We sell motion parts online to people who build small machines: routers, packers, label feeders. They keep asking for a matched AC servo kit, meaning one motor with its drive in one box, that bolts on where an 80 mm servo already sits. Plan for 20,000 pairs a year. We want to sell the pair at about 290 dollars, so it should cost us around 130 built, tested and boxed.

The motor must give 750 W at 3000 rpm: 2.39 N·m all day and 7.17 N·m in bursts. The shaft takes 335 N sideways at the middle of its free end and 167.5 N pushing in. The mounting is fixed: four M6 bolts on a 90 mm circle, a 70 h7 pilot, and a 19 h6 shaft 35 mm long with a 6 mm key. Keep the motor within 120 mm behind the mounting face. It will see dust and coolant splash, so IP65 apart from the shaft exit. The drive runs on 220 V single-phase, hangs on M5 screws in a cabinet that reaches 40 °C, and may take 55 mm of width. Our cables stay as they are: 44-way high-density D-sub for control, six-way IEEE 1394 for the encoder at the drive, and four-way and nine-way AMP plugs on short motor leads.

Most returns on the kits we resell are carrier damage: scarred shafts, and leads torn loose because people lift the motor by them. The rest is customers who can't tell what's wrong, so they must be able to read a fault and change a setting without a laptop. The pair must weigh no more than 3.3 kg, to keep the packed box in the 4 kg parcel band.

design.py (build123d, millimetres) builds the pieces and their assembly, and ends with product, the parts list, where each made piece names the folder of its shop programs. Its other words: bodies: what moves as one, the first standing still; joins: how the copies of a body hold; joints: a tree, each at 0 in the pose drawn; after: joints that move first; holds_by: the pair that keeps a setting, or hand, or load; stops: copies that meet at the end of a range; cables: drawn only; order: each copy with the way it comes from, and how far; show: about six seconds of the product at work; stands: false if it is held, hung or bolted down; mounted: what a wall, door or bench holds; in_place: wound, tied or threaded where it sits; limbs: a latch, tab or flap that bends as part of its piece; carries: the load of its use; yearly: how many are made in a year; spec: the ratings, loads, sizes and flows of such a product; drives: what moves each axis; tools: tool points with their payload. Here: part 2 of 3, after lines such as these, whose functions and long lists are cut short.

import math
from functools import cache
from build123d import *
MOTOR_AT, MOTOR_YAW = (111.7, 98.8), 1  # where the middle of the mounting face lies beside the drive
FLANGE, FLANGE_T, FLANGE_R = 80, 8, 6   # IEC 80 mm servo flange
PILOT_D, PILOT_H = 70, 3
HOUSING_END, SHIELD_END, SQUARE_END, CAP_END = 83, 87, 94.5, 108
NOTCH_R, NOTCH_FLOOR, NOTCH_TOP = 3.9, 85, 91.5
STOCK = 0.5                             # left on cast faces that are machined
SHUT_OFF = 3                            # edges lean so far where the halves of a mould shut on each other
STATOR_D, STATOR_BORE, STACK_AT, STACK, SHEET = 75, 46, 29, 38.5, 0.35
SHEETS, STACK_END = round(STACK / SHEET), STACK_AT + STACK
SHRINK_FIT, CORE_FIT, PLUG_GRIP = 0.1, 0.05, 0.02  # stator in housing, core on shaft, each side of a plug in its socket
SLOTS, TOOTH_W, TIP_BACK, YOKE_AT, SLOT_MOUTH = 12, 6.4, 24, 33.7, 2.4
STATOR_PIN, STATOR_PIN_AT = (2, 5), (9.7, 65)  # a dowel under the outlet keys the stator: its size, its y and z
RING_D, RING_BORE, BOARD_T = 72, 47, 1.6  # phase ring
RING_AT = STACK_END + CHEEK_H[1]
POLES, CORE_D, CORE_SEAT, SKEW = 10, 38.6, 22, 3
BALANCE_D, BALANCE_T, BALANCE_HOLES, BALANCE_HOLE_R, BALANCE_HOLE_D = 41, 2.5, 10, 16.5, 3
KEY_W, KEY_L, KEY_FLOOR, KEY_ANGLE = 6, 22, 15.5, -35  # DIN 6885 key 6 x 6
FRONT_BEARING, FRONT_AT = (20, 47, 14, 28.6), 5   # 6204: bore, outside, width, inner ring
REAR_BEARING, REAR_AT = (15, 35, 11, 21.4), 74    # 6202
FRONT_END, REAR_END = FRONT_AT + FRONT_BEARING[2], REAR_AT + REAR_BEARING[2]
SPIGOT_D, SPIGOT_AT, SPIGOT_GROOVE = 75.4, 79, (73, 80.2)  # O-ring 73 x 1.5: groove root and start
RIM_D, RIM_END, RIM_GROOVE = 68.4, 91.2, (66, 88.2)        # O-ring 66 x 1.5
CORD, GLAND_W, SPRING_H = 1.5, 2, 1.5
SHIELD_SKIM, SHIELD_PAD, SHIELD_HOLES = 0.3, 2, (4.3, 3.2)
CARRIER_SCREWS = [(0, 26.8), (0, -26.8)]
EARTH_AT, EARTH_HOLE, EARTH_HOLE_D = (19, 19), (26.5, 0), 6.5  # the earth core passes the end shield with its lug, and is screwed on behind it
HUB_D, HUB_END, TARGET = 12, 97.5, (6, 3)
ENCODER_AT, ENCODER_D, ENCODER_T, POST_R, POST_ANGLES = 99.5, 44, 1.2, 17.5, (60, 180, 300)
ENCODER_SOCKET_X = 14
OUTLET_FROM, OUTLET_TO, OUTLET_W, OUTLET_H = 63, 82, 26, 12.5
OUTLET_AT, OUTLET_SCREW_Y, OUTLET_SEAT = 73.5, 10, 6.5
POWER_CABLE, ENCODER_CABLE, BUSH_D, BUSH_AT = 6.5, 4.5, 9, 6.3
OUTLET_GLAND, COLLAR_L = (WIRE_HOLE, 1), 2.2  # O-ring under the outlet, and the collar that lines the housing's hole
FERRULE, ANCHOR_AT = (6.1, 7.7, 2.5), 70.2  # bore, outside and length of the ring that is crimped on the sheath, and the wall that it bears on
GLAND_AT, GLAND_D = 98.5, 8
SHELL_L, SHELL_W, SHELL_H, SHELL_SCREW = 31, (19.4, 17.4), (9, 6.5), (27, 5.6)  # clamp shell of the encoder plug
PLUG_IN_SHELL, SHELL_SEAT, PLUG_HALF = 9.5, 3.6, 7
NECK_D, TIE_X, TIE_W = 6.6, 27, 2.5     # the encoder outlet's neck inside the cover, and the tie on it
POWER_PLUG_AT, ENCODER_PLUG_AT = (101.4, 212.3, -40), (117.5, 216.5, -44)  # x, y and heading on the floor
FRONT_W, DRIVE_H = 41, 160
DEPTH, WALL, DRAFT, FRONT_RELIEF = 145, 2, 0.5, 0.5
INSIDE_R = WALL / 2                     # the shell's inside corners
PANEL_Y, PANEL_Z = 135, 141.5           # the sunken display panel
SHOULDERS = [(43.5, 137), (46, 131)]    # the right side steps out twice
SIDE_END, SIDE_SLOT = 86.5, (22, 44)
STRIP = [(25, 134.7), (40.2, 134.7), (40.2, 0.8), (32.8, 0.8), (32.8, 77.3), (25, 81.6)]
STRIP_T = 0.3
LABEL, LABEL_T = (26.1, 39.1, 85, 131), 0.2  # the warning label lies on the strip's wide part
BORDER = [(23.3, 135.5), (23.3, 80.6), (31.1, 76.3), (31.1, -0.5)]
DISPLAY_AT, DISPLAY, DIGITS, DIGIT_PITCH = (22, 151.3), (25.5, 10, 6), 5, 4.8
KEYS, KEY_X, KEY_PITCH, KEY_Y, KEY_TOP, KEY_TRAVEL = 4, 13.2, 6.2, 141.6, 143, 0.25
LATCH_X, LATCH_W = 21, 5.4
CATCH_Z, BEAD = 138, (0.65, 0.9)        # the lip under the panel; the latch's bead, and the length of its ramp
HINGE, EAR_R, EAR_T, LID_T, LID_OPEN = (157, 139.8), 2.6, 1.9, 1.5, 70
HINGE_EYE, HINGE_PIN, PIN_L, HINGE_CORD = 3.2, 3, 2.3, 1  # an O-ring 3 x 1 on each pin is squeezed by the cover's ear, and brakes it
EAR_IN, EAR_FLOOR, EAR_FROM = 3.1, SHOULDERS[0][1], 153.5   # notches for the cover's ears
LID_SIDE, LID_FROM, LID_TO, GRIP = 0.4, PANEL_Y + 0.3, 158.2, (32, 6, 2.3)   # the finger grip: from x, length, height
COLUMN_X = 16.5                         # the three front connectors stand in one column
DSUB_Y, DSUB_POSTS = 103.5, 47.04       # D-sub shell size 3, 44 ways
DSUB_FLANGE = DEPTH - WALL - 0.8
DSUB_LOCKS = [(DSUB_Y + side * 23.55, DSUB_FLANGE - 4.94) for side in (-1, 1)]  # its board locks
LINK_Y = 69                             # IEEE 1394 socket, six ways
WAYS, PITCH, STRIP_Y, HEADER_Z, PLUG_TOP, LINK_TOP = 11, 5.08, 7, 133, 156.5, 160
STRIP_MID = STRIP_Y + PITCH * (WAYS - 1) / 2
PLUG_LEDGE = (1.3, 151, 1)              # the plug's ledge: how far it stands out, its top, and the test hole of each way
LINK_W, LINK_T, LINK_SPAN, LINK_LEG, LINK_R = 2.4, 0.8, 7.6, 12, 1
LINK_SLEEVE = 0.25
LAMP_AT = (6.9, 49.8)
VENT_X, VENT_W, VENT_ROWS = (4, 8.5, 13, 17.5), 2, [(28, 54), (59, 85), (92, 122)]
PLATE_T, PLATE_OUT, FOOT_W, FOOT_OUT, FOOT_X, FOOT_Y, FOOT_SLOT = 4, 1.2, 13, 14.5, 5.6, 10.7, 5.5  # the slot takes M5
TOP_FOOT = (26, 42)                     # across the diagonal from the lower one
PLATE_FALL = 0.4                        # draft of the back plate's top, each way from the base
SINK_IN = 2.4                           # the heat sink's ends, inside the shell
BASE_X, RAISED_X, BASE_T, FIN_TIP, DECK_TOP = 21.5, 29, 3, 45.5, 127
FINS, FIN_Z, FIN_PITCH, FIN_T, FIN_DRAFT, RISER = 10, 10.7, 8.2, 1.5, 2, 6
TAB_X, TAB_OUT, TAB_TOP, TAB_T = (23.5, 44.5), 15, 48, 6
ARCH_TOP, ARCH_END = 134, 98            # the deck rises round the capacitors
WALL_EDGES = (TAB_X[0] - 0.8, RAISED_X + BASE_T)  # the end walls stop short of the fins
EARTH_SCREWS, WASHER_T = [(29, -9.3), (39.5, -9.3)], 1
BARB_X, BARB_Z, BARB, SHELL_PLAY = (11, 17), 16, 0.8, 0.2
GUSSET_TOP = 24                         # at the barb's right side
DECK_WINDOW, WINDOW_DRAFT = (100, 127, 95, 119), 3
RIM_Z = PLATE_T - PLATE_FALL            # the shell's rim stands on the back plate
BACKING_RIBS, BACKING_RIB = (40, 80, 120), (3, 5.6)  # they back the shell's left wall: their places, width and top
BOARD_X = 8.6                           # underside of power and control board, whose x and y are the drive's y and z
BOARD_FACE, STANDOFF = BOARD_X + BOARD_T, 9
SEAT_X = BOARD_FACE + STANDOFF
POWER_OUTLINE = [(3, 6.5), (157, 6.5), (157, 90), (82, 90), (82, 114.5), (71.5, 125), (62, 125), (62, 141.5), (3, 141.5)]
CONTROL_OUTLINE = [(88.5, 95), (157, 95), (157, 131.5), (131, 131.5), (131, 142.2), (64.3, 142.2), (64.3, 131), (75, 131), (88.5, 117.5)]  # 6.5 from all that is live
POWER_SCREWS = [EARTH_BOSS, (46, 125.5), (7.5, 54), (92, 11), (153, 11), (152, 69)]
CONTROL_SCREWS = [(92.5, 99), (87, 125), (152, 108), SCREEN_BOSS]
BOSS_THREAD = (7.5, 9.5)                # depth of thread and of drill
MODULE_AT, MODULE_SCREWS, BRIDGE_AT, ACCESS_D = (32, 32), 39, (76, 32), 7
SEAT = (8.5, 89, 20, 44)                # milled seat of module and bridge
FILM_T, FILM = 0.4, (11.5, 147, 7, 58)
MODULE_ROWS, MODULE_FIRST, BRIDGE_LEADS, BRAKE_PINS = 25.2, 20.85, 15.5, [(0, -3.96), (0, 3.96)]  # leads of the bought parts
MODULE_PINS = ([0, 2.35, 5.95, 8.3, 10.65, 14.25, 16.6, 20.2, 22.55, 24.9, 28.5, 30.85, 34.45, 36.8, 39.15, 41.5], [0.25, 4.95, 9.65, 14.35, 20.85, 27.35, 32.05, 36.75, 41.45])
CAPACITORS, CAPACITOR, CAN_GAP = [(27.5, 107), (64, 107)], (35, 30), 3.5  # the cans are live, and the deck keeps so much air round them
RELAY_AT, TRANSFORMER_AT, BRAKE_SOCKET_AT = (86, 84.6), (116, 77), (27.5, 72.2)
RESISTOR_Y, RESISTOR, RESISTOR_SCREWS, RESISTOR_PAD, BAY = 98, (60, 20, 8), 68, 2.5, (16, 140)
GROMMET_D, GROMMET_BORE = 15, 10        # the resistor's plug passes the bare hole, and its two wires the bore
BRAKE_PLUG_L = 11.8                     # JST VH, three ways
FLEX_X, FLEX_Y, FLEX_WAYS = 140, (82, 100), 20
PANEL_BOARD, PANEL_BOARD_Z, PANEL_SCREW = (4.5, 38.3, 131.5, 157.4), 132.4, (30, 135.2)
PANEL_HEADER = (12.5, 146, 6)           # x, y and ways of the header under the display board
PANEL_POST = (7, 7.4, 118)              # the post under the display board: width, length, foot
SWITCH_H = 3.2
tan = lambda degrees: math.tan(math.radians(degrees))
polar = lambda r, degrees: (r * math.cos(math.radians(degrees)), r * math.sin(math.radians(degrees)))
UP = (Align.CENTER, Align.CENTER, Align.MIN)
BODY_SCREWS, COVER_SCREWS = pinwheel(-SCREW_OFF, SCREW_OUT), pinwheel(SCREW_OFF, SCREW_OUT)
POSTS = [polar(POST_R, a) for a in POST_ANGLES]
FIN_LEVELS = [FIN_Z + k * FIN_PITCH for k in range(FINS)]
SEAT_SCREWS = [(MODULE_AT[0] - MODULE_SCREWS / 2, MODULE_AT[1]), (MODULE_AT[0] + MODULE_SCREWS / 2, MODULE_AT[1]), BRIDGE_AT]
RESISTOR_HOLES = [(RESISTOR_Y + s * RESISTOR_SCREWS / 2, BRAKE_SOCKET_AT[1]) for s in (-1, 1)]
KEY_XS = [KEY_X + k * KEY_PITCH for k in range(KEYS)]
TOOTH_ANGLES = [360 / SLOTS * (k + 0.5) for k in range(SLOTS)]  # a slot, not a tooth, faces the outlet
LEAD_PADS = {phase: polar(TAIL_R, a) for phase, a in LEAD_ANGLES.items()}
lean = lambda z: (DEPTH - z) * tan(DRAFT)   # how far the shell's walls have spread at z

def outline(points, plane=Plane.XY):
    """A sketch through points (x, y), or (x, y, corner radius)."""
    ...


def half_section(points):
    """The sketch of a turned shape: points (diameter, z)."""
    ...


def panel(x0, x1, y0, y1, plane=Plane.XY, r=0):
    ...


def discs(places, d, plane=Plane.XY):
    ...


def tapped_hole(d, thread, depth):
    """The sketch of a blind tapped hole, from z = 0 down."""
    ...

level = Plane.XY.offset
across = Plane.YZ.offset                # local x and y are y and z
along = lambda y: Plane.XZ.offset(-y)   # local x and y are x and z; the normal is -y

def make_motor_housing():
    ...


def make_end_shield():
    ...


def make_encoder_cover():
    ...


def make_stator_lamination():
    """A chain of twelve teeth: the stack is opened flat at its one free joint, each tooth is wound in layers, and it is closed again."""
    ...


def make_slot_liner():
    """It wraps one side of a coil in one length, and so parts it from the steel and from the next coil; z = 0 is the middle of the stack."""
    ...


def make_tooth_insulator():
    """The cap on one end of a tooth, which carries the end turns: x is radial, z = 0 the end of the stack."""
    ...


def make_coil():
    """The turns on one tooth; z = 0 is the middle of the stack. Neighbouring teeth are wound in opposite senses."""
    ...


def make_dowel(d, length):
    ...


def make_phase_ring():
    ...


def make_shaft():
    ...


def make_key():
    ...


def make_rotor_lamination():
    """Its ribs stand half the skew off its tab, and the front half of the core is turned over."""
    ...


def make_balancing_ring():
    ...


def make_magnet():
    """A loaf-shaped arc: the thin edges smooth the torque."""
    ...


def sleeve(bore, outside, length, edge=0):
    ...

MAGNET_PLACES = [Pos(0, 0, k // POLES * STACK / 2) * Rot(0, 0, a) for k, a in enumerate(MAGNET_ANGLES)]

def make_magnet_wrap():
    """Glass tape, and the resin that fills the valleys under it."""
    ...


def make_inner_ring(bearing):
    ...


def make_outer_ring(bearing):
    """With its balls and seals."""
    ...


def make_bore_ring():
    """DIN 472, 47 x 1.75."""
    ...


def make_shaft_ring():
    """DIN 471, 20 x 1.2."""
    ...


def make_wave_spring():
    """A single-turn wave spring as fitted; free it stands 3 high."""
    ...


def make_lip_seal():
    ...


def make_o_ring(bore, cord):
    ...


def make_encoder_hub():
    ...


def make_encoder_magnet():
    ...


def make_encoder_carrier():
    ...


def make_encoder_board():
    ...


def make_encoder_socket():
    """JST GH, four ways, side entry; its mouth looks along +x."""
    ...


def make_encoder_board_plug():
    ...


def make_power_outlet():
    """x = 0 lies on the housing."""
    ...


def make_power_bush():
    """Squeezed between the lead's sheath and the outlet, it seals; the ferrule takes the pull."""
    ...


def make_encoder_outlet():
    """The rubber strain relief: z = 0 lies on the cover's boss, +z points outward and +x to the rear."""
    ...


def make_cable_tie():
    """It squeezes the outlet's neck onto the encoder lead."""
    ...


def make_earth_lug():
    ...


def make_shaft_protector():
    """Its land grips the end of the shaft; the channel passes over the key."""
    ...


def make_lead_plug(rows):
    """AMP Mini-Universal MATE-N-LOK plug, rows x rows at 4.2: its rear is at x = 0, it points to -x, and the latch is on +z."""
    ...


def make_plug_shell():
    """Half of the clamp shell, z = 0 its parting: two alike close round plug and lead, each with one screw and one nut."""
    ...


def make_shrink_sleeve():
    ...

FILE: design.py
# ================================================================ Drive
def fin_section():
    """The heat sink seen along its fins, as points (x, z): the back plate's crown, the stepped base and the deck."""
    low, high, riser, slope = BASE_X + BASE_T, RAISED_X + BASE_T, FIN_LEVELS[RISER], tan(FIN_DRAFT)
    points = [(PLATE_OUT, PLATE_T - PLATE_FALL), (PLATE_OUT, PLATE_T - 1), (FIN_TIP, PLATE_T - 1), (FIN_TIP, PLATE_T - PLATE_FALL), (low, PLATE_T + 0.6, 1)]
    for k, z in enumerate(FIN_LEVELS):
        under, over = low if k <= RISER else high, low if k < RISER else high
        points += [(under, z - FIN_T / 2 - (FIN_TIP - under) * slope, 1), (FIN_TIP, z - FIN_T / 2, 0.5), (FIN_TIP, z + FIN_T / 2, 0.5), (over, z + FIN_T / 2 + (FIN_TIP - over) * slope, 1)]
    return points + [(high, DECK_TOP), (RAISED_X, DECK_TOP), (RAISED_X, riser + 1.8, 1), (BASE_X, riser + 1.5, 1.5), (BASE_X, PLATE_T + 0.6, 1)]


inner_face = lambda z: BASE_X if z < FIN_LEVELS[RISER] else RAISED_X


@cache
def sink_casting():
    top, low, high, spread = DRIVE_H - SINK_IN, BASE_X + BASE_T, RAISED_X + BASE_T, tan(1)
    left, far, (tab0, tab1) = -PLATE_OUT, DRIVE_H + PLATE_OUT, TAB_X
    with BuildPart() as casting:
        extrude(outline(fin_section(), along(SINK_IN)), top - SINK_IN, dir=(0, 1, 0))
        for y, way in ((SINK_IN, 1), (top, -1)):
            extrude(outline([(low, y), (FIN_TIP + 1, y + way * (FIN_TIP + 1 - low) * spread), (FIN_TIP + 1, y)]), DECK_TOP, dir=(0, 0, 1), mode=Mode.SUBTRACT)
        # back plate with a slotted foot below and a holed one above
        with BuildSketch():
            add(outline([(left, -FOOT_OUT, 1.5), (FOOT_W, -FOOT_OUT, 1.5), (FOOT_W, left, 1), (SHOULDERS[1][0], left, 1), (SHOULDERS[1][0], far, 1), (TOP_FOOT[1], far, 1),
                         (TOP_FOOT[1], DRIVE_H + FOOT_OUT, 1.5), (TOP_FOOT[0], DRIVE_H + FOOT_OUT, 1.5), (TOP_FOOT[0], far, 1), (left, far, 1)]))
            with Locations((FOOT_X, -FOOT_Y - 5)):
                SlotCenterToCenter(10, FOOT_SLOT, rotation=90, mode=Mode.SUBTRACT)
            with Locations((sum(TOP_FOOT) / 2, DRIVE_H + FOOT_OUT - 6)):
                Circle(FOOT_SLOT / 2, mode=Mode.SUBTRACT)
        extrude(amount=PLATE_T - PLATE_FALL)
        # earth tab
        extrude(panel(-TAB_OUT - 0.4, SINK_IN + 1, TAB_TOP - TAB_T - 0.4, TAB_TOP + 0.75, across(tab0)), tab1 - tab0, taper=1.2)
        # bay of the braking resistor, the hole for its plug, and the deck's arch and windows
        extrude(panel(*BAY, FIN_LEVELS[RISER] + 3.5, FIN_LEVELS[-1] - 3.5, across(high)), FIN_TIP - high + 1, taper=-2, mode=Mode.SUBTRACT)
        extrude(discs([BRAKE_SOCKET_AT], GROMMET_D, across(RAISED_X)), BASE_T, taper=-1, mode=Mode.SUBTRACT)
        extrude(outline([(SINK_IN, DECK_TOP), (ARCH_END + ARCH_TOP - DECK_TOP, DECK_TOP), (ARCH_END, ARCH_TOP, 3), (SINK_IN, ARCH_TOP, 3)], across(RAISED_X)), BASE_T, dir=(1, 0, 0))
        with BuildSketch(across(RAISED_X)) as window:
            with Locations(*CAPACITORS):
                Circle(CAPACITOR[0] / 2 + CAN_GAP)
            fillet(window.vertices().filter_by(lambda v: abs(v.Y - CAPACITORS[0][1]) > 1), 3)
        extrude(amount=BASE_T + 2, taper=-WINDOW_DRAFT, mode=Mode.SUBTRACT)
        extrude(panel(*DECK_WINDOW, across(RAISED_X), 5), BASE_T, taper=-WINDOW_DRAFT, mode=Mode.SUBTRACT)
        # seat of the semiconductors, board bosses and the display board's post
        extrude(panel(*SEAT, across(BASE_X), 2), SEAT_X - STOCK - BASE_X, taper=3)
        for y, z in POWER_SCREWS + CONTROL_SCREWS:
            extrude(discs([(y, z)], 6.2, across(BOARD_FACE)), inner_face(z) - BOARD_FACE, taper=-1.5)
        extrude(discs(RESISTOR_HOLES, 7, across(RAISED_X)), -RESISTOR_PAD, taper=3)
        (x, y), (w, length, foot) = PANEL_SCREW, PANEL_POST
        for end in (x - w / 2, x + w / 2):
            extrude(panel(y - length / 2, y + length / 2, foot, PANEL_BOARD_Z + STOCK, across(RAISED_X), 1), end - RAISED_X, taper=2)
        # gussets, each with a pad that centres the shell and a barb that holds it, and the ribs behind its left wall
        for y, way in ((0, 1), (DRIVE_H, -1)):
            gusset = [(BASE_X + 1, SINK_IN), (BASE_X, SINK_IN), (BARB_X[1], SINK_IN - 0.15), (BARB_X[0], SINK_IN), (BARB_X[0], SINK_IN + 2.4), (BASE_X + 1, SINK_IN + 2.8)]
            with BuildPart():
                extrude(outline([(u, y + way * v) for u, v in gusset], level(PLATE_T - 1)), GUSSET_TOP, dir=(0, 0, 1))
                split(bisect_by=Plane((BARB_X[1], 0, GUSSET_TOP), z_dir=(-tan(SHUT_OFF), 0, 1)), keep=Keep.BOTTOM)
            wall = WALL - lean(BARB_Z)
            barb = [(SINK_IN + 0.5, PLATE_T - 1), (wall + SHELL_PLAY, PLATE_T - 1), (wall + SHELL_PLAY, BARB_Z), (wall - BARB, BARB_Z), (wall - BARB, BARB_Z + 1), (SINK_IN + 0.5, GUSSET_TOP - 0.5)]
            extrude(outline([(y + way * v, z) for v, z in barb], across(BARB_X[0])), BARB_X[1] - BARB_X[0], dir=(1, 0, 0))
        for y in BACKING_RIBS:
            extrude(panel(y - BACKING_RIB[0] / 2, y + BACKING_RIB[0] / 2, 2, BACKING_RIB[1] + 0.4, across(BASE_X)), WALL - lean(RIM_Z) + SHELL_PLAY + 0.05 - BASE_X, taper=1.5)
    return casting.part


def make_heat_sink():
    with BuildPart() as sink:
        add(sink_casting())
        extrude(panel(SEAT[0] - 0.5, SEAT[1] + 0.5, SEAT[2] - 0.5, SEAT[3] + 0.5, across(SEAT_X)), -1, mode=Mode.SUBTRACT)
        extrude(panel(TAB_X[0] - 1, TAB_X[1] + 1, -TAB_OUT - 1, SINK_IN - 0.5, level(TAB_TOP)), 2, mode=Mode.SUBTRACT)
        extrude(discs([PANEL_SCREW], 14, level(PANEL_BOARD_Z)), 2, mode=Mode.SUBTRACT)
        extrude(discs(SEAT_SCREWS, 3, across(SEAT_X)), BASE_X + BASE_T - SEAT_X + 0.5, mode=Mode.SUBTRACT)
        extrude(discs(RESISTOR_HOLES, 3, across(RAISED_X + BASE_T)), -6, mode=Mode.SUBTRACT)
        extrude(discs(EARTH_SCREWS, 4, level(TAB_TOP)), -TAB_T - 1, mode=Mode.SUBTRACT)
        for y, z in POWER_SCREWS + CONTROL_SCREWS:
            revolve(Pos(BOARD_FACE, y, z) * Rot(0, -90, 0) * tapped_hole(3, *BOSS_THREAD), Axis((0, y, z), (1, 0, 0)), mode=Mode.SUBTRACT)
        revolve(Pos(*PANEL_SCREW, PANEL_BOARD_Z) * tapped_hole(3, *BOSS_THREAD), Axis((*PANEL_SCREW, 0), (0, 0, 1)), mode=Mode.SUBTRACT)
    return sink.part


def shell_body(wall=0):
    """The drive's skin, or with wall the room inside it."""
    (x1, z1), (x2, z2), w, foot = *SHOULDERS, wall, RIM_Z - wall
    round_ = lambda *p: p if wall else (*p, 0.7)
    end = [(w - lean(foot), foot), round_(w - lean(DEPTH - w), DEPTH - w), round_(FRONT_W - w, DEPTH - w), (FRONT_W - w + 0.1, z1 - w), round_(x1 - w - 0.1, z1 - w), (x1 - w, z2 - w),
           round_(x2 - w, z2 - w), (x2 - w + lean(foot) - lean(z2 - w), foot)]
    side = [(w - lean(foot), foot), round_(w - lean(DEPTH - w), DEPTH - w), (PANEL_Y - w, DEPTH - w), (PANEL_Y - w + 0.06, PANEL_Z - w),
            (DRIVE_H - w, PANEL_Z - w) if wall else (DRIVE_H, PANEL_Z, 2), (DRIVE_H - w + lean(foot) - lean(PANEL_Z - w), foot)]
    with BuildPart() as body:
        extrude(outline(end, along(-5)), DRIVE_H + 10, dir=(0, 1, 0))
        extrude(outline(side, across(-5)), 60, dir=(1, 0, 0), mode=Mode.INTERSECT)
        if wall:
            fillet([edge for edge in body.edges() if edge.center().Z > RIM_Z and not edge.is_interior], INSIDE_R)
    return body.part


side_slot = lambda: panel(SHOULDERS[0][0] - 1.3, SHOULDERS[0][0] + 0.3, *SIDE_SLOT, level(SHOULDERS[1][1] + 2))


def fin_opening():
    (low, high), riser = WALL_EDGES, FIN_LEVELS[RISER] + 2
    return outline([(low, 0), (50, 0), (50, SIDE_END), (high + 0.3, SIDE_END), (high, riser), (low + 0.6, riser)], along(-5))


front_relief = lambda: panel(BOARD_X - 0.5, COLUMN_X + 7, WALL + INSIDE_R + 0.1, DSUB_Y + 27.5, level(DEPTH - WALL), 1)  # the wall stands clear of header and D-sub flange


def front_windows(z):
    with BuildSketch(level(z)) as windows:
        with Locations((COLUMN_X, DSUB_Y)):
            Rectangle(10.8, DSUB_POSTS - 0.5)
            with Locations((0, -DSUB_POSTS / 2), (0, DSUB_POSTS / 2)):
                Circle(3.3)
        with Locations((COLUMN_X + 0.2, LINK_Y)):
            Rectangle(16.4, 10.2)
            Rectangle(21.4, 4.8)
        with Locations((COLUMN_X + 0.5, STRIP_MID)):
            Rectangle(12.6, PITCH * WAYS + 2.2)
        with Locations(LAMP_AT):
            Circle(1.75)
    return windows.sketch


def make_shell():
    (dx, dy), (dw, dh, _), under = DISPLAY_AT, DISPLAY, PANEL_Z - WALL
    with BuildPart() as shell:
        add(shell_body())
        add(shell_body(WALL), mode=Mode.SUBTRACT)
        extrude(fin_opening(), DRIVE_H + 10, dir=(0, 1, 0), mode=Mode.SUBTRACT)
        # hinge: a notch with a pin at each top corner
        for x, way in ((0, 1), (FRONT_W, -1)):
            extrude(panel(*sorted((x + way * 0.8, x + way * (EAR_IN + WALL))), EAR_FROM - WALL, DRIVE_H - 0.8, level(under + 0.5)), EAR_FLOOR - WALL - under - 0.5, taper=0.6)
            extrude(panel(EAR_FROM, DRIVE_H + 2, EAR_FLOOR, DEPTH, across(x + way * EAR_IN)), -way * (EAR_IN + 0.6), mode=Mode.SUBTRACT)
            revolve(Pos(x + way * EAR_IN, *HINGE) * Rot(0, -90 * way, 0) * half_section([(0, 0), (HINGE_PIN, 0), (HINGE_PIN, PIN_L - 0.3), (HINGE_PIN - 0.6, PIN_L), (0, PIN_L)]), Axis((0, *HINGE), (1, 0, 0)))
        extrude(front_windows(DEPTH), -WALL - 0.1, mode=Mode.SUBTRACT)
        extrude(front_relief(), FRONT_RELIEF, taper=SHUT_OFF, mode=Mode.SUBTRACT)
        window = (dx - dw / 2 - 0.35, dx + dw / 2 + 0.35, dy - dh / 2 - 0.35, dy + dh / 2 + 0.35)
        extrude(panel(*window, level(under)), WALL, mode=Mode.SUBTRACT)
        extrude(panel(*window, level(under + 0.65)), WALL - 0.65, taper=-45, mode=Mode.SUBTRACT)
        extrude(discs([(x, KEY_Y) for x in KEY_XS], 4, level(under)), WALL, mode=Mode.SUBTRACT)
        extrude(panel(LATCH_X - LATCH_W / 2 - 0.4, LATCH_X + LATCH_W / 2 + 0.4, PANEL_Y + 0.06, PANEL_Y + 3.3, level(under)), WALL, mode=Mode.SUBTRACT)
        extrude(panel(LATCH_X - LATCH_W / 2, LATCH_X + LATCH_W / 2, PANEL_Y - WALL + 0.5, PANEL_Y + 0.06, level(under)), CATCH_Z - under, taper=1)
        # recess of the blue strip, and the groove that borders it
        with BuildSketch(level(DEPTH)):
            Polygon(*STRIP, align=None)
            offset(amount=0.1, kind=Kind.INTERSECTION)
            with BuildLine():
                Polyline(*BORDER)
            trace(line_width=0.6)
        extrude(amount=-STRIP_T, dir=(0, 0, 1), mode=Mode.SUBTRACT)
        extrude(side_slot(), -2 * WALL - INSIDE_R, taper=-SHUT_OFF, mode=Mode.SUBTRACT)
        # vents and the windows for the barbs, in both end walls
        with BuildSketch(along(-5)) as vents:
            for z0, z1 in VENT_ROWS:
                with Locations(*[(x, (z0 + z1) / 2) for x in VENT_X]):
                    SlotOverall(z1 - z0, VENT_W, rotation=90)
            with Locations((sum(BARB_X) / 2, BARB_Z - SHELL_PLAY)):
                Rectangle(BARB_X[1] - BARB_X[0] + 2 * SHELL_PLAY, 4.5, align=(Align.CENTER, Align.MIN))
        extrude(vents.sketch, DRIVE_H + 10, dir=(0, 1, 0), mode=Mode.SUBTRACT)
    return shell.part


lid_front = lambda z: LID_FROM + (z - CATCH_Z) * tan(SHUT_OFF)
lid_back = lambda z: LID_TO - (z - DEPTH + LID_T) * tan(SHUT_OFF)


def make_display_cover():
    """As it lies when shut."""
    x0, x1, under, (hinge_y, hinge_z), (grip_x, grip_l, grip_h), (bead, ramp) = LID_SIDE, FRONT_W - LID_SIDE, DEPTH - LID_T, HINGE, GRIP, BEAD
    with BuildPart() as cover:
        with BuildSketch(across(x0)):
            Polygon((lid_front(PANEL_Z), PANEL_Z), (hinge_y - EAR_R, PANEL_Z), (hinge_y - EAR_R, hinge_z), (lid_back(hinge_z), hinge_z), (lid_back(DEPTH), DEPTH), (lid_front(DEPTH), DEPTH), align=None)
            with Locations(HINGE):
                Circle(EAR_R)
                Circle(HINGE_EYE / 2, mode=Mode.SUBTRACT)
        extrude(amount=x1 - x0)
        chamfer(cover.faces().sort_by(Axis.Z)[-1].edges(), 0.4)
        extrude(panel(x0 + EAR_T, x1 - EAR_T, LID_FROM - 5, LID_TO + 5, level(hinge_z - 3)), under - hinge_z + 3, taper=1, mode=Mode.SUBTRACT)
        extrude(panel(grip_x, x1, LID_FROM, LID_FROM + grip_l, level(under)), LID_T + grip_h, taper=1)
        split(bisect_by=Plane((0, LID_FROM, CATCH_Z), z_dir=(0, 1, -tan(SHUT_OFF))))
        extrude(panel(grip_x + LID_T, x1 - EAR_T - 0.1, LID_FROM - 1, LID_FROM + grip_l - LID_T, level(under)), grip_h + 0.2, taper=1, mode=Mode.SUBTRACT)
        # the latch: its bead springs under the edge of the slot
        with BuildPart():
            extrude(outline([(lid_front(under), under), (LID_FROM, CATCH_Z), (LID_FROM - bead, CATCH_Z - ramp), (LID_FROM - bead, CATCH_Z - ramp - 0.2), (LID_FROM + 0.1, CATCH_Z - 2.3),
                             (LID_FROM + 1, CATCH_Z - 2.3), (lid_front(under) + 1.1, under)], across(LATCH_X)), LATCH_W / 2, both=True)
            extrude(panel(LATCH_X - LATCH_W / 2, LATCH_X + LATCH_W / 2, LID_FROM - 3, LID_FROM + 3, level(under)), -8.5, taper=1, mode=Mode.INTERSECT)
    return cover.part


def make_blue_strip():
    with BuildPart() as strip:
        extrude(outline(STRIP), STRIP_T, dir=(0, 0, 1))
    return strip.part


def make_warning_label():
    with BuildPart() as label:
        extrude(panel(*LABEL, r=1), LABEL_T)
    return label.part


FILM_OUTLINE = [(x, y, 1.5) for x, y in ((SEAT[1] + 8, FILM[2]), (FILM[1], FILM[2]), (FILM[1], FILM[3]), (FILM[0], FILM[3]), (FILM[0], SEAT[3] + 0.5), (SEAT[1] + 0.5, SEAT[3] + 0.5),
                                         (SEAT[1] + 0.5, SEAT[2] - 4), (SEAT[1] + 8, SEAT[2] - 4))]


def make_insulating_sheet():
    """Between the power board's parts and the base of the heat sink."""
    with BuildPart() as film:
        extrude(outline(FILM_OUTLINE), FILM_T)
    return film.part


def bare_board(corners, holes):
    with BuildPart() as board:
        extrude(outline([(*p, 1) for p in corners]), BOARD_T, dir=(0, 0, 1))
        for places, d in holes:
            extrude(discs(places, d), BOARD_T, mode=Mode.SUBTRACT)
    return board.part


# Plated holes of the heavy leads: places and diameter
POWER_LEADS = [([(MODULE_AT[0] + MODULE_FIRST - x, MODULE_AT[1] + MODULE_ROWS / 2) for x in MODULE_PINS[1]], 1.5),
               ([(BRIDGE_AT[0] + (k - 1.5) * PITCH, BRIDGE_AT[1] + BRIDGE_LEADS) for k in range(4)], 1.5),
               ([(x, y + side) for x, y in CAPACITORS for side in (-5, 5)], 2), ([(BRAKE_SOCKET_AT[0], BRAKE_SOCKET_AT[1] + y) for _, y in BRAKE_PINS], 1.7)]


def make_power_board():
    return bare_board(POWER_OUTLINE, [(POWER_SCREWS, 3.2), (SEAT_SCREWS, ACCESS_D), *POWER_LEADS])


def make_control_board():
    return bare_board(CONTROL_OUTLINE, [(CONTROL_SCREWS + DSUB_LOCKS, 3.2)])


def make_display_board():
    x0, x1, y0, y1 = PANEL_BOARD
    return bare_board([(x0, y0), (x1, y0), (x1, y1), (x0, y1)], [([PANEL_SCREW], 3.2)])


def link_outline(leg, grow=0):
    half, t = LINK_SPAN / 2 + grow, LINK_T + 2 * grow
    return outline([(-half, -leg), (-half, grow, LINK_R + LINK_T + grow), (half, grow, LINK_R + LINK_T + grow), (half, -leg), (half - t, -leg), (half - t, grow - t, LINK_R - grow),
                    (t - half, grow - t, LINK_R - grow), (t - half, -leg)], across(0))


def make_link():
    """A U of flat wire; z = 0 is its top."""
    with BuildPart() as link:
        extrude(link_outline(LINK_LEG), LINK_W / 2, both=True)
    return link.part


def make_link_sleeve():
    """The link carries the bus voltage, so its bow is sleeved down to the plug."""
    with BuildPart() as tube:
        extrude(link_outline(LINK_TOP - PLUG_TOP, LINK_SLEEVE), LINK_W / 2 + LINK_SLEEVE, both=True)
        add(make_link(), mode=Mode.SUBTRACT)
    return tube.part


# Bought parts of the boards: z = 0 lies on the board
def make_power_module():
    """SDIP-25L; its cooled face is the top."""
    t = 5.4
    with BuildPart() as module:
        with BuildSketch(level(STANDOFF - t)):
            Rectangle(44.4, 22)
            with Locations((-MODULE_SCREWS / 2 - 3, 0), (MODULE_SCREWS / 2 + 3, 0)):
                SlotCenterToCenter(6, 3.3, mode=Mode.SUBTRACT)
        extrude(amount=t)
        for pins, way, w in zip(MODULE_PINS, (-1, 1), (0.6, 1.1)):
            for x in pins:
                y = MODULE_ROWS / 2
                extrude(outline([(way * u, z) for u, z in ((10.5, 5.5), (y - 0.25, 5.5), (y - 0.25, 0), (y + 0.25, 0), (y + 0.25, 6), (10.5, 6))], across(MODULE_FIRST - x)), w / 2, both=True)
    return module.part


def make_bridge():
    """GBU, laid flat; the origin is under its hole."""
    with BuildPart() as bridge:
        with BuildSketch(level(STANDOFF - 3.5)):
            Polygon((-11, -4), (-8, -7), (11, -7), (11, 11.5), (-11, 11.5), align=None)
            Circle(1.75, mode=Mode.SUBTRACT)
        extrude(amount=3.5)
        for k in range(4):
            y = BRIDGE_LEADS
            extrude(outline([(11, 6), (y - 0.25, 6), (y - 0.25, 0), (y + 0.25, 0), (y + 0.25, 6.5), (11, 6.5)], across((k - 1.5) * PITCH)), 0.6, both=True)
    return bridge.part


def make_capacitor():
    d, h = CAPACITOR
    with BuildPart() as can:
        revolve(half_section([(0, 0), (d, 0, 1), (d, 2.5), (d - 1.6, 3.5), (d, 4.5), (d, h, 1), (d - 5, h), (d - 5, h - 0.3), (0, h - 0.3)]))
    return can.part


def make_relay():
    """G5Q; the origin is its first coil pin."""
    with BuildPart() as relay:
        extrude(panel(-19, 1.3, -9, 1.3, r=0.6), 15.8)
    return relay.part


def make_transformer():
    """EE16 on its bobbin."""
    with BuildPart() as transformer:
        with Locations((-7.6, 0), (7.6, 0)):
            Box(3.5, 18.5, 4.5, align=UP)
        with Locations((0, 0, 4.5)):
            Box(16, 16.4, 5, align=UP)
        extrude(panel(-5.5, 5.5, 1, 13.5, across(0), 2.5), 4.3, both=True)
    return transformer.part


def make_brake_socket():
    """JST VH, three ways, with its polarising wall. The bus voltage lies between its pins, so the middle one is left out."""
    with BuildPart() as socket:
        Box(8.5, BRAKE_PLUG_L, 3.2, align=UP)
        extrude(panel(-4.25, -3.25, 1.2 - BRAKE_PLUG_L / 2, BRAKE_PLUG_L / 2 - 1.2), 9.4)
        extrude(discs(BRAKE_PINS, 1.2), 10.9)
    return socket.part


def make_brake_plug():
    with BuildPart() as plug:
        extrude(panel(-3.25, 3.25, -BRAKE_PLUG_L / 2, BRAKE_PLUG_L / 2, level(3.2), 0.5), 12.5)
        extrude(discs(BRAKE_PINS, 1.2), 11.5, mode=Mode.SUBTRACT)
    return plug.part


def make_braking_resistor():
    length, w, h = RESISTOR
    with BuildPart() as resistor:
        with BuildSketch():
            RectangleRounded(RESISTOR_SCREWS + 8, w, 2)
            with Locations((-RESISTOR_SCREWS / 2, 0), (RESISTOR_SCREWS / 2, 0)):
                Circle(1.7, mode=Mode.SUBTRACT)
        extrude(amount=1.5)
        extrude(outline([(-w / 2, 0), (w / 2, 0), (w / 2, h, 1.5), (-w / 2, h, 1.5)], across(0)), length / 2, both=True)
    return resistor.part


def make_grommet():
    rim = GROMMET_D + 2.5
    with BuildPart() as grommet:
        revolve(half_section([(GROMMET_BORE, 0.7), (GROMMET_D - 3, 0.7), (GROMMET_D - 3, -1.2), (rim, -1.2, 0.5), (rim, 0), (GROMMET_D, 0), (GROMMET_D, BASE_T), (rim, BASE_T), (rim, BASE_T + 1.2, 0.5),
                              (GROMMET_D - 3, BASE_T + 1.2), (GROMMET_D - 3, BASE_T - 0.7), (GROMMET_BORE, BASE_T - 0.7)]))
    return grommet.part


def make_flex_socket():
    """1 mm flat-cable socket; its mouth looks along +y."""
    with BuildPart() as socket:
        Box(FLEX_WAYS + 6, 5.4, 2.5, align=UP)
        extrude(panel(-FLEX_WAYS / 2 - 0.5, FLEX_WAYS / 2 + 0.5, 1.1 + PLUG_GRIP, 1.4 - PLUG_GRIP, along(2.7)), 3.5, mode=Mode.SUBTRACT)
    return socket.part


def make_flat_cable():
    """It arches between the two sockets, whose middles are at y = 0 and one span on."""
    span, t = FLEX_Y[1] - FLEX_Y[0], 0.3
    with BuildPart() as cable:
        with BuildSketch(across(0)):
            with BuildLine():
                for z in (1.1, 1.1 + t):
                    Line((-0.8, z), (3.2, z))
                    Spline((3.2, z), (span / 2, z + 1.8), (span - 3.2, z), tangents=((1, 0), (1, 0)))
                    Line((span - 3.2, z), (span + 0.8, z))
                for y in (-0.8, span + 0.8):
                    Line((y, 1.1), (y, 1.1 + t))
            make_face()
        extrude(amount=FLEX_WAYS / 2 + 0.5, both=True)
    return cable.part


def make_panel_header():
    """Right-angle pin header that carries the display board; drawn in the drive's frame about its middle."""
    x, _, ways = PANEL_HEADER
    with BuildPart() as header:
        extrude(panel(x - 1, x + 1, -ways, ways, level(PANEL_BOARD_Z)), -2)
        for k in range(ways):
            z = PANEL_BOARD_Z - 4
            extrude(outline([(BOARD_FACE, z - 0.25), (x + 0.25, z - 0.25), (x + 0.25, z + 2.5), (x - 0.25, z + 2.5), (x - 0.25, z + 0.25), (BOARD_FACE, z + 0.25)], along(2 * k - ways + 1)), 0.25, both=True)
    return header.part


# Bought parts of the front, in the drive's frame about their own middles
def make_terminal_header():
    length = PITCH * WAYS + 2
    with BuildPart() as header:
        extrude(panel(BOARD_FACE, BOARD_FACE + 8.6, -length / 2, length / 2, level(HEADER_Z - 2)), 12)
        extrude(panel(BOARD_FACE + 1, BOARD_FACE + 7.6, 1 - length / 2, length / 2 - 1, level(HEADER_Z + 2)), 8, mode=Mode.SUBTRACT)
    return header.part


def make_terminal_plug():
    """Spring-clamp plug: a round hole for each wire, a square one for the tool that opens the clamp, and a small one for a test probe."""
    length, x0, x1, wire, (out, ledge, test) = PITCH * WAYS + 1.6, COLUMN_X - 5.5, COLUMN_X + 6.5, COLUMN_X - 0.3, PLUG_LEDGE
    with BuildPart() as plug:
        extrude(panel(BOARD_FACE + 1 - PLUG_GRIP, BOARD_FACE + 7.6 + PLUG_GRIP, 0.8 - length / 2, length / 2 - 0.8, level(HEADER_Z + 2)), 8)
        extrude(outline([(x0, HEADER_Z + 10), (x1, HEADER_Z + 10), (x1, PLUG_TOP, 0.5), (x0 + 2.2, PLUG_TOP, 0.5), (x0, PLUG_TOP - 2.5, 0.5)], along(0)), length / 2, both=True)
        ys = [(k - (WAYS - 1) / 2) * PITCH for k in range(WAYS)]
        extrude(outline([(x1, DEPTH + 1), (x1 + out, DEPTH + 1), (x1 + out, ledge, 0.3), (x1, ledge)], along(0)), length / 2, both=True)
        extrude(discs([(x1 + 0.4, y) for y in ys], test, level(PLUG_TOP)), ledge - 2.5 - PLUG_TOP, mode=Mode.SUBTRACT)
        extrude(discs([(wire, y) for y in ys], 4.1, level(PLUG_TOP)), -3.5, taper=5, mode=Mode.SUBTRACT)
        for x, w, depth in ((wire, LINK_SPAN - PITCH, PLUG_TOP - LINK_TOP + LINK_LEG), (x1 - 2.2, 3, 6)):
            with BuildSketch(level(PLUG_TOP)):
                with Locations(*[(x, y) for y in ys]):
                    Rectangle(w, w)
            extrude(amount=-depth, mode=Mode.SUBTRACT)
    return plug.part


def d_shape(z, inset=0):
    wide, half = 19.2 - inset, 3.95 - inset
    return outline([(half, -wide - 0.5, 2.4 - inset), (half, wide + 0.5, 2.4 - inset), (-half, wide - 0.9, 2.4 - inset), (-half, 0.9 - wide, 2.4 - inset)], level(z))

def make_dsub_shell():
    """With its two jack posts, 4-40 UNC."""
    posts = [(0, -DSUB_POSTS / 2), (0, DSUB_POSTS / 2)]
    with BuildPart() as shell:
        extrude(panel(-6.25, 6.25, -26.5, 26.5, level(DSUB_FLANGE), 1), 0.8)
        extrude(d_shape(DSUB_FLANGE), 6.8, dir=(0, 0, 1))
        extrude(d_shape(DSUB_FLANGE, 0.5), 6.8, dir=(0, 0, 1), mode=Mode.SUBTRACT)
        with BuildSketch(level(DSUB_FLANGE)):
            with Locations(*posts):
                RegularPolygon(2.38, 6, major_radius=False)
        extrude(amount=6)
        extrude(discs(posts, 4.7, level(DSUB_FLANGE + 6)), 1.2)
        extrude(discs(posts, 2.5, level(DSUB_FLANGE + 7.2)), -5, mode=Mode.SUBTRACT)
    return shell.part


def make_dsub_insert():
    holes = [(1.98 * (1 - row), (k - (count - 1) / 2) * 2.29 + shift) for row, (count, shift) in enumerate(((15, 0.57), (15, -0.57), (14, -0.57))) for k in range(count)]
    with BuildPart() as insert:
        extrude(panel(BOARD_FACE - COLUMN_X, 6.25, -26.5, 26.5, level(DSUB_FLANGE)), -8.6)
        extrude(d_shape(DSUB_FLANGE, 0.5), 6.9, dir=(0, 0, 1))
        extrude(discs(holes, 1.2, level(DSUB_FLANGE + 6.9)), -5, mode=Mode.SUBTRACT)
    return insert.part


def firewire_shape(z, grow=0):
    x0, x1, half = BOARD_FACE - COLUMN_X - grow, 5.6 + grow, 3.2 + grow
    nose, corner = 1.2 + grow / 2, x0 + 2.2 + grow / 2
    return outline([(x0, -nose), (corner, -half), (x1, -half, 0.8), (x1, half, 0.8), (corner, half), (x0, nose)], level(z))


def make_encoder_jack():
    """IEEE 1394 upright socket: the shield, flared at its mouth."""
    back, mouth = DEPTH - 14, DEPTH + 0.2
    with BuildPart() as jack:
        loft([firewire_shape(back), firewire_shape(mouth), firewire_shape(mouth + 1, 1)], ruled=True)
        loft([firewire_shape(back + 0.4, -0.4), firewire_shape(mouth, -0.4), firewire_shape(mouth + 1, 0.3)], ruled=True, mode=Mode.SUBTRACT)
    return jack.part


def make_encoder_jack_insert():
    with BuildPart() as insert:
        extrude(firewire_shape(DEPTH - 13.6, -0.4), 6, dir=(0, 0, 1))
        extrude(panel(-3.2, 3.6, -0.8, 0.8, level(DEPTH - 8), 0.3), 7.5)
    return insert.part


def make_charge_lamp():
    """A 3 mm LED in a right-angle holder, on the back of the power board."""
    with BuildPart() as lamp:
        extrude(panel(-1.7, BOARD_X - LAMP_AT[0], -2.2, 2.2, level(137)), 4.3)
        revolve(half_section([(0, 141.3), (2.9, 141.3), (2.9, DEPTH - 0.8, 1.3), (0, DEPTH - 0.8)]))
    return lamp.part


def segments(z):
    """Five slanted eights with their points."""
    w, h, t, slant = 2.6, 2.9, 0.55, tan(8)
    bars = [(-w / 2 + 0.4, w / 2 - 0.4, y - t / 2, y + t / 2) for y in (-h, 0, h)] + [(x - t / 2, x + t / 2, y + 0.35, y + h - 0.35) for x in (-w / 2, w / 2) for y in (-h, 0)]
    with BuildSketch(level(z)) as sketch:
        with GridLocations(DIGIT_PITCH, 0, DIGITS, 1):
            for x0, x1, y0, y1 in bars:
                Polygon(*[(x + y * slant - 0.3, y) for x, y in ((x0, y0), (x1, y0), (x1, y1), (x0, y1))], align=None)
            with Locations((w / 2 + 0.35, -h)):
                Circle(0.35)
    return sketch.sketch


def make_display_segments():
    w, h, t = DISPLAY
    with BuildPart() as lit:
        extrude(panel(1 - w / 2, w / 2 - 1, 1 - h / 2, h / 2 - 1), t - 1)
        extrude(segments(t - 1), 1)
    return lit.part


def make_display():
    with BuildPart() as case:
        Box(*DISPLAY, align=UP)
        add(make_display_segments(), mode=Mode.SUBTRACT)
    return case.part


def make_key_switch():
    with BuildPart() as switch:
        Box(4.5, 4.5, SWITCH_H, align=UP)
        revolve(half_section([(0, 1.5 - KEY_TRAVEL), (3.9, 1.5 - KEY_TRAVEL), (3.9, 2.5), (3.35, 2.5), (3.35, SWITCH_H), (0, SWITCH_H)]), mode=Mode.SUBTRACT)
    return switch.part


def make_key_stem():
    top = KEY_TOP - PANEL_BOARD_Z - BOARD_T
    with BuildPart() as stem:
        revolve(half_section([(0, 1.5), (3.8, 1.5), (3.8, 2.5), (3.25, 2.5), (3.25, top, 0.9), (0, top)]))
    return stem.part


# ================================================================ Standard screws: z = 0 is the face that bears
def make_cap_screw(d, length):
    head, key = {3: (5.5, 2.5), 4: (7, 3)}[d]
    with BuildPart() as screw:
        revolve(half_section([(0, -length), (0.78 * d, -length), (d, 0.12 * d - length), (d, 0), (head, 0), (head, 0.9 * d), (0.9 * head, d), (0, d)]))
        with BuildSketch(level(d)):
            RegularPolygon(key / 2, 6, major_radius=False)
        extrude(amount=-0.55 * d, mode=Mode.SUBTRACT)
    return screw.part


def make_pan_screw(d, length, point=0.12):
    head, h = {2: (4, 1.6), 2.2: (4.2, 1.83), 3: (5.6, 2.4), 4: (8, 3.1)}[d]
    with BuildPart() as screw:
        revolve(half_section([(0, -length), (d - min(1.8 * point, 0.8) * d, -length), (d, point * d - length), (d, 0), (head, 0), (head, h, 0.58 * h), (0, h)]))
        with BuildSketch(level(h)):
            Rectangle(0.56 * head, 0.13 * head)
            Rectangle(0.13 * head, 0.56 * head)
        extrude(amount=-0.6 * h, mode=Mode.SUBTRACT)
    return screw.part


def make_earth_washer():
    """DIN 6798 A, M4, as it lies when drawn down."""
    with BuildPart() as washer:
        with BuildSketch():
            Circle(4)
            Circle(2.15, mode=Mode.SUBTRACT)
            with PolarLocations(3.7, 11):
                Rectangle(1.4, 0.3, mode=Mode.SUBTRACT)
        extrude(amount=WASHER_T)
    return washer.part


def make_nut():
    with BuildPart() as nut:
        with BuildSketch():
            RegularPolygon(2, 6, major_radius=False)
            Circle(1, mode=Mode.SUBTRACT)
        extrude(amount=1.6)
    return nut.part


# ================================================================ Places
MOTOR = Pos(*MOTOR_AT, FLANGE / 2) * Rot(0, 0, MOTOR_YAW) * Rot(90, 0, 0)
ROTOR = MOTOR * Rot(0, 0, KEY_ANGLE)
OUTWARD = Rot(0, 90, 0)                 # turns +z to +x
BOARD = Location(Plane.YZ.offset(BOARD_X))
on_board = lambda x, y, turn=0: BOARD * Pos(x, y, BOARD_T) * Rot(0, 0, turn)
under_board = lambda x, y, turn=0: BOARD * Pos(x, y, 0) * Rot(0, 0, turn) * Rot(0, 180, 0)
on_panel = lambda x, y: Pos(x, y, PANEL_BOARD_Z + BOARD_T)
LID = Pos(0, *HINGE) * Rot(-LID_OPEN, 0, 0) * Pos(0, -HINGE[0], -HINGE[1])
LINK = Pos(COLUMN_X - 0.3, STRIP_Y + 6.5 * PITCH, LINK_TOP)  # from P to D
POWER_PLUG = Pos(*POWER_PLUG_AT[:2], 4.9) * Rot(0, 0, POWER_PLUG_AT[2])
ENCODER_PLUG = Pos(*ENCODER_PLUG_AT[:2], SHELL_H[0]) * Rot(0, 0, ENCODER_PLUG_AT[2])
SLEEVE = POWER_PLUG * Pos(15.8, -2.4, 0) * Rot(0, 0, -5)
HALVES = [ENCODER_PLUG, ENCODER_PLUG * Rot(180, 0, 0)]
EARTH_LUG = MOTOR * Pos(*EARTH_AT, SHIELD_END + SHIELD_PAD) * Rot(0, 0, -45)
TEETH = [MOTOR * Rot(0, 0, a) for a in TOOTH_ANGLES]
MID_STACK, OVER = Pos(0, 0, STACK_AT + STACK / 2), Rot(180, 0, 0)

if __name__ == "__main__":
    stator_sheet, rotor_sheet, insulator, coil, magnet = make_stator_lamination(), make_rotor_lamination(), make_tooth_insulator(), make_coil(), make_magnet()
    liner, balancing_ring, plug_shell, capacitor, flex_socket = make_slot_liner(), make_balancing_ring(), make_plug_shell(), make_capacitor(), make_flex_socket()
    key_switch, key_stem, nut, hinge_ring, earth_washer = make_key_switch(), make_key_stem(), make_nut(), make_o_ring(HINGE_PIN, HINGE_CORD), make_earth_washer()
    body_screw, cover_screw, outlet_screw, earth_screw = make_cap_screw(4, 12), make_cap_screw(3, 16), make_cap_screw(3, 10), make_pan_screw(4, 8)
    screw_3x6, screw_3x8, screw_3x10, shell_screw, board_screw = make_pan_screw(3, 6), make_pan_screw(3, 8), make_pan_screw(3, 10), make_pan_screw(2, 10), make_pan_screw(2.2, 6.5, 0.8)
    assembly = Compound(children=[
        MOTOR * make_motor_housing(),  # Motor housing-1
        MOTOR * make_end_shield(),  # End shield-1
        MOTOR * make_encoder_cover(),  # Encoder cover-1
        *[MOTOR * Pos(0, 0, STACK_AT + k * SHEET) * stator_sheet for k in range(SHEETS)],  # Stator lamination
        MOTOR * Pos(FLANGE / 2 - STATOR_PIN[1], *STATOR_PIN_AT) * OUTWARD * make_dowel(*STATOR_PIN),  # Stator pin-1
        *[tooth * end * insulator for end in (Pos(0, 0, STACK_AT) * OVER, Pos(0, 0, STACK_END)) for tooth in TEETH],  # Tooth insulator
        *[tooth * side * liner for side in (MID_STACK, MID_STACK * OVER) for tooth in TEETH],  # Slot liner
        *[tooth * MID_STACK * coil for tooth in TEETH],  # Stator coil
        MOTOR * Pos(0, 0, RING_AT) * make_phase_ring(),  # Phase ring-1
        ROTOR * make_shaft(),  # Shaft-1
        ROTOR * make_key(),  # Key-1
        ROTOR * make_shaft_protector(),  # Shaft protector-1
        *[ROTOR * half * Pos(0, 0, k * SHEET) * rotor_sheet for half in (MID_STACK * OVER, MID_STACK) for k in range(SHEETS // 2)],  # Rotor lamination
        *[ROTOR * Pos(0, 0, z) * balancing_ring for z in (STACK_AT - BALANCE_T, STACK_END)],  # Balancing ring
        *[ROTOR * Pos(0, 0, STACK_AT) * place * magnet for place in MAGNET_PLACES],  # Rotor magnet
        ROTOR * Pos(0, 0, STACK_AT) * make_magnet_wrap(),  # Magnet wrap-1
        ROTOR * Pos(0, 0, FRONT_AT) * make_inner_ring(FRONT_BEARING),  # Front bearing inner ring-1
        MOTOR * Pos(0, 0, FRONT_AT) * make_outer_ring(FRONT_BEARING),  # Front bearing outer ring-1
        ROTOR * Pos(0, 0, REAR_AT) * make_inner_ring(REAR_BEARING),  # Rear bearing inner ring-1
        MOTOR * Pos(0, 0, REAR_AT) * make_outer_ring(REAR_BEARING),  # Rear bearing outer ring-1
        MOTOR * Pos(0, 0, FRONT_AT - 1.75) * make_bore_ring(),  # Bore retaining ring-1
        ROTOR * Pos(0, 0, FRONT_AT - 1.2) * make_shaft_ring(),  # Shaft retaining ring-1
        MOTOR * Pos(0, 0, REAR_END) * make_wave_spring(),  # Wave spring-1
        MOTOR * Pos(0, 0, -PILOT_H) * make_lip_seal(),  # Lip seal-1
        MOTOR * Pos(0, 0, SPIGOT_GROOVE[1] + GLAND_W / 2) * make_o_ring(SPIGOT_GROOVE[0], CORD),  # Shield O-ring-1
        MOTOR * Pos(0, 0, RIM_GROOVE[1] + GLAND_W / 2) * make_o_ring(RIM_GROOVE[0], CORD),  # Cover O-ring-1
        *[MOTOR * Pos(x, y, NOTCH_FLOOR) * body_screw for x, y in BODY_SCREWS],  # Body screw
        *[MOTOR * Pos(x, y, SQUARE_END) * cover_screw for x, y in COVER_SCREWS],  # Cover screw
        ROTOR * make_encoder_hub(),  # Encoder hub-1
        ROTOR * Pos(0, 0, HUB_END - TARGET[1]) * make_encoder_magnet(),  # Encoder magnet-1
        MOTOR * make_encoder_carrier(),  # Encoder carrier-1
        MOTOR * Pos(0, 0, ENCODER_AT) * make_encoder_board(),  # Encoder board-1
        *[MOTOR * Pos(x, y, SHIELD_END + 2) * screw_3x8 for x, y in CARRIER_SCREWS],  # Carrier screw
        *[MOTOR * Pos(x, y, ENCODER_AT + ENCODER_T) * board_screw for x, y in POSTS],  # Encoder board screw
        MOTOR * Pos(ENCODER_SOCKET_X, 0, ENCODER_AT + ENCODER_T) * make_encoder_socket(),  # Encoder board socket-1
        MOTOR * Pos(ENCODER_SOCKET_X, 0, ENCODER_AT + ENCODER_T) * make_encoder_board_plug(),  # Encoder board plug-1
        MOTOR * Pos(FLANGE / 2 - 0.2, 0, GLAND_AT) * Rot(0, 90, 180) * make_encoder_outlet(),  # Encoder outlet-1
        MOTOR * Pos(TIE_X, 0, GLAND_AT) * Rot(0, 90, 0) * make_cable_tie(),  # Cable tie-1
        MOTOR * Pos(FLANGE / 2, 0, 0) * make_power_outlet(),  # Power outlet-1
        MOTOR * Pos(FLANGE / 2 + BUSH_AT, 0, OUTLET_FROM + 0.2) * make_power_bush(),  # Power bush-1
        MOTOR * Pos(FLANGE / 2 + BUSH_AT, 0, ANCHOR_AT) * sleeve(*FERRULE, 0.15),  # Lead ferrule-1
        MOTOR * Pos(FLANGE / 2 + 0.4 * OUTLET_GLAND[1], 0, OUTLET_AT) * OUTWARD * make_o_ring(*OUTLET_GLAND),  # Outlet O-ring-1
        *[MOTOR * Pos(FLANGE / 2 + OUTLET_SEAT, y, OUTLET_AT) * OUTWARD * outlet_screw for y in (-OUTLET_SCREW_Y, OUTLET_SCREW_Y)],  # Outlet screw
        EARTH_LUG * make_earth_lug(),  # Earth lug-1
        EARTH_LUG * Pos(0, 0, 0.8) * screw_3x6,  # Earth lug screw-1
        POWER_PLUG * Rot(90, 0, 0) * make_lead_plug(2),  # Power plug-1
        SLEEVE * OUTWARD * make_shrink_sleeve(),  # Shrink sleeve-1
        ENCODER_PLUG * Pos(PLUG_IN_SHELL, 0, 0) * make_lead_plug(3),  # Encoder plug-1
        *[half * plug_shell for half in HALVES],  # Plug shell
        *[half * Pos(*SHELL_SCREW, SHELL_SEAT + 1) * shell_screw for half in HALVES],  # Plug shell screw
        *[half * Pos(SHELL_SCREW[0], -SHELL_SCREW[1], SHELL_SEAT) * nut for half in HALVES],  # Plug shell nut
        make_heat_sink(),  # Heat sink-1
        make_shell(),  # Shell-1
        LID * make_display_cover(),  # Display cover-1
        *[Pos(x, *HINGE) * OUTWARD * hinge_ring for x in (EAR_IN - 0.4 * HINGE_CORD, FRONT_W - EAR_IN + 0.4 * HINGE_CORD)],  # Hinge ring
        Pos(0, 0, DEPTH - STRIP_T) * make_blue_strip(),  # Blue strip-1
        Pos(0, 0, DEPTH) * make_warning_label(),  # Warning label-1
        BOARD * Pos(0, 0, BASE_X - BOARD_X - FILM_T) * make_insulating_sheet(),  # Insulating sheet-1
        BOARD * make_power_board(),  # Power board-1
        BOARD * make_control_board(),  # Control board-1
        Pos(0, 0, PANEL_BOARD_Z) * make_display_board(),  # Display board-1
        on_board(*MODULE_AT) * make_power_module(),  # Power module-1
        on_board(*BRIDGE_AT) * make_bridge(),  # Rectifier-1
        *[on_board(x, y) * capacitor for x, y in CAPACITORS],  # Bus capacitor
        on_board(*RELAY_AT) * make_relay(),  # Inrush relay-1
        on_board(*TRANSFORMER_AT) * make_transformer(),  # Supply transformer-1
        on_board(*BRAKE_SOCKET_AT) * make_brake_socket(),  # Resistor socket-1
        on_board(*BRAKE_SOCKET_AT) * make_brake_plug(),  # Resistor plug-1
        BOARD * Pos(RESISTOR_Y, BRAKE_SOCKET_AT[1], RAISED_X + BASE_T - BOARD_X) * make_braking_resistor(),  # Braking resistor-1
        BOARD * Pos(*BRAKE_SOCKET_AT, RAISED_X - BOARD_X) * make_grommet(),  # Grommet-1
        *[under_board(FLEX_X, y, 180 * k) * flex_socket for k, y in enumerate(FLEX_Y)],  # Flat cable socket
        under_board(FLEX_X, FLEX_Y[0]) * make_flat_cable(),  # Flat cable-1
        Pos(0, PANEL_HEADER[1], 0) * make_panel_header(),  # Display header-1
        Pos(0, STRIP_MID, 0) * make_terminal_header(),  # Terminal header-1
        Pos(0, STRIP_MID, 0) * make_terminal_plug(),  # Terminal plug-1
        LINK * make_link(),  # Link-1
        LINK * make_link_sleeve(),  # Link sleeve-1
        Pos(COLUMN_X, DSUB_Y, 0) * make_dsub_shell(),  # CN1 shell-1
        Pos(COLUMN_X, DSUB_Y, 0) * make_dsub_insert(),  # CN1 insert-1
        Pos(COLUMN_X, LINK_Y, 0) * make_encoder_jack(),  # CN2 shell-1
        Pos(COLUMN_X, LINK_Y, 0) * make_encoder_jack_insert(),  # CN2 insert-1
        Pos(*LAMP_AT, 0) * make_charge_lamp(),  # Charge lamp-1
        on_panel(*DISPLAY_AT) * make_display(),  # Display-1
        on_panel(*DISPLAY_AT) * make_display_segments(),  # Display segments-1
        *[on_panel(x, KEY_Y) * key_switch for x in KEY_XS],  # Key switch
        *[on_panel(x, KEY_Y) * key_stem for x in KEY_XS],  # Key stem
        *[under_board(x, y) * screw_3x8 for x, y in POWER_SCREWS + CONTROL_SCREWS],  # Board screw
        on_panel(*PANEL_SCREW) * screw_3x8,  # Board screw
        *[under_board(x, y) * Pos(0, 0, 5.4 - STANDOFF - BOARD_T) * screw_3x10 for x, y in SEAT_SCREWS[:2]],  # Module screw
        under_board(*BRIDGE_AT) * Pos(0, 0, 3.5 - STANDOFF - BOARD_T) * screw_3x8,  # Rectifier screw-1
        *[Pos(RAISED_X + BASE_T + 1.5, y, z) * OUTWARD * screw_3x6 for y, z in RESISTOR_HOLES],  # Resistor screw
        *[Pos(x, y, TAB_TOP) * earth_washer for x, y in EARTH_SCREWS],  # Earth washer
        *[Pos(x, y, TAB_TOP + WASHER_T) * earth_screw for x, y in EARTH_SCREWS],  # Earth screw
    ])

# ================================================================ Product
copies = lambda name, count, first=1: [f"{name}-{k}" for k in range(first, first + count)]
one_by_one = lambda names, way, travel: [{"put": [name], "from": way, "travel": travel} for name in names]
put = lambda way, travel, *names: {"put": list(names), "from": way, "travel": travel}
joined = lambda how, to, *names: [[name, to, how] for name in names]
made = lambda folder, material, finish, **more: {"folder": folder, "material": material, "finish": finish, **more}
bought = lambda name, material, finish, grams, **more: {"bought": name, "material": material, "finish": finish, "grams": grams, **more}
point = lambda place, *p: [round(v, 4) for v in (place * Pos(*p)).position]
heading = lambda place, *v: [round(c, 6) for c in (place * Pos(*v)).position - place.position]
spoke = lambda degrees: heading(MOTOR, *polar(1, degrees), 0)
FRONT, REAR, LEFT, RIGHT, ABOVE, BELOW = heading(MOTOR, 0, 0, -1), heading(MOTOR, 0, 0, 1), [-1, 0, 0], [1, 0, 0], [0, 0, 1], [0, 0, -1]
STATOR_SHEETS, ROTOR_SHEETS, MAGNETS = copies("Stator lamination", SHEETS), copies("Rotor lamination", SHEETS), copies("Rotor magnet", 2 * POLES)
INSULATORS, LINERS, COILS = copies("Tooth insulator", 2 * SLOTS), copies("Slot liner", 2 * SLOTS), copies("Stator coil", SLOTS)
HALF_CORES = {"front core": ROTOR_SHEETS[:SHEETS // 2], "rear core": ROTOR_SHEETS[SHEETS // 2:]}
POWER_PARTS = ["Power module-1", "Rectifier-1", "Bus capacitor-1", "Bus capacitor-2", "Inrush relay-1", "Supply transformer-1", "Resistor socket-1", "Terminal header-1"]


def cable(d, finish, *stretches):
    """Each stretch is a place and its points (x, y, z); the cable runs smoothly through all."""
    points = [Vector(point(place, *p)) for place, *ps in stretches for p in ps]
    ahead = [(b - a).normalized() for a, b in zip(points, points[1:])]
    ways = [ahead[0]] + [(a + b).normalized() for a, b in zip(ahead, ahead[1:])] + [ahead[-1]]
    return {"d": d, "finish": finish, "through": [["frame", [round(v, 2) for v in p], [round(v, 3) for v in w]] for p, w in zip(points, ways)]}


WORLD, LEAD_X, CORE, RING_TOP = Location(), FLANGE / 2 + BUSH_AT, 1.8, RING_AT + BOARD_T
CORES = {"U": ("red", -1, 1), "V": ("blue", -1, -1), "W": ("black", 1, -1), "PE": ("yellow", 1, 1)}  # colour, and place in the sheath
on_pad = lambda phase: (*LEAD_PADS[phase], RING_TOP + CORE / 2)
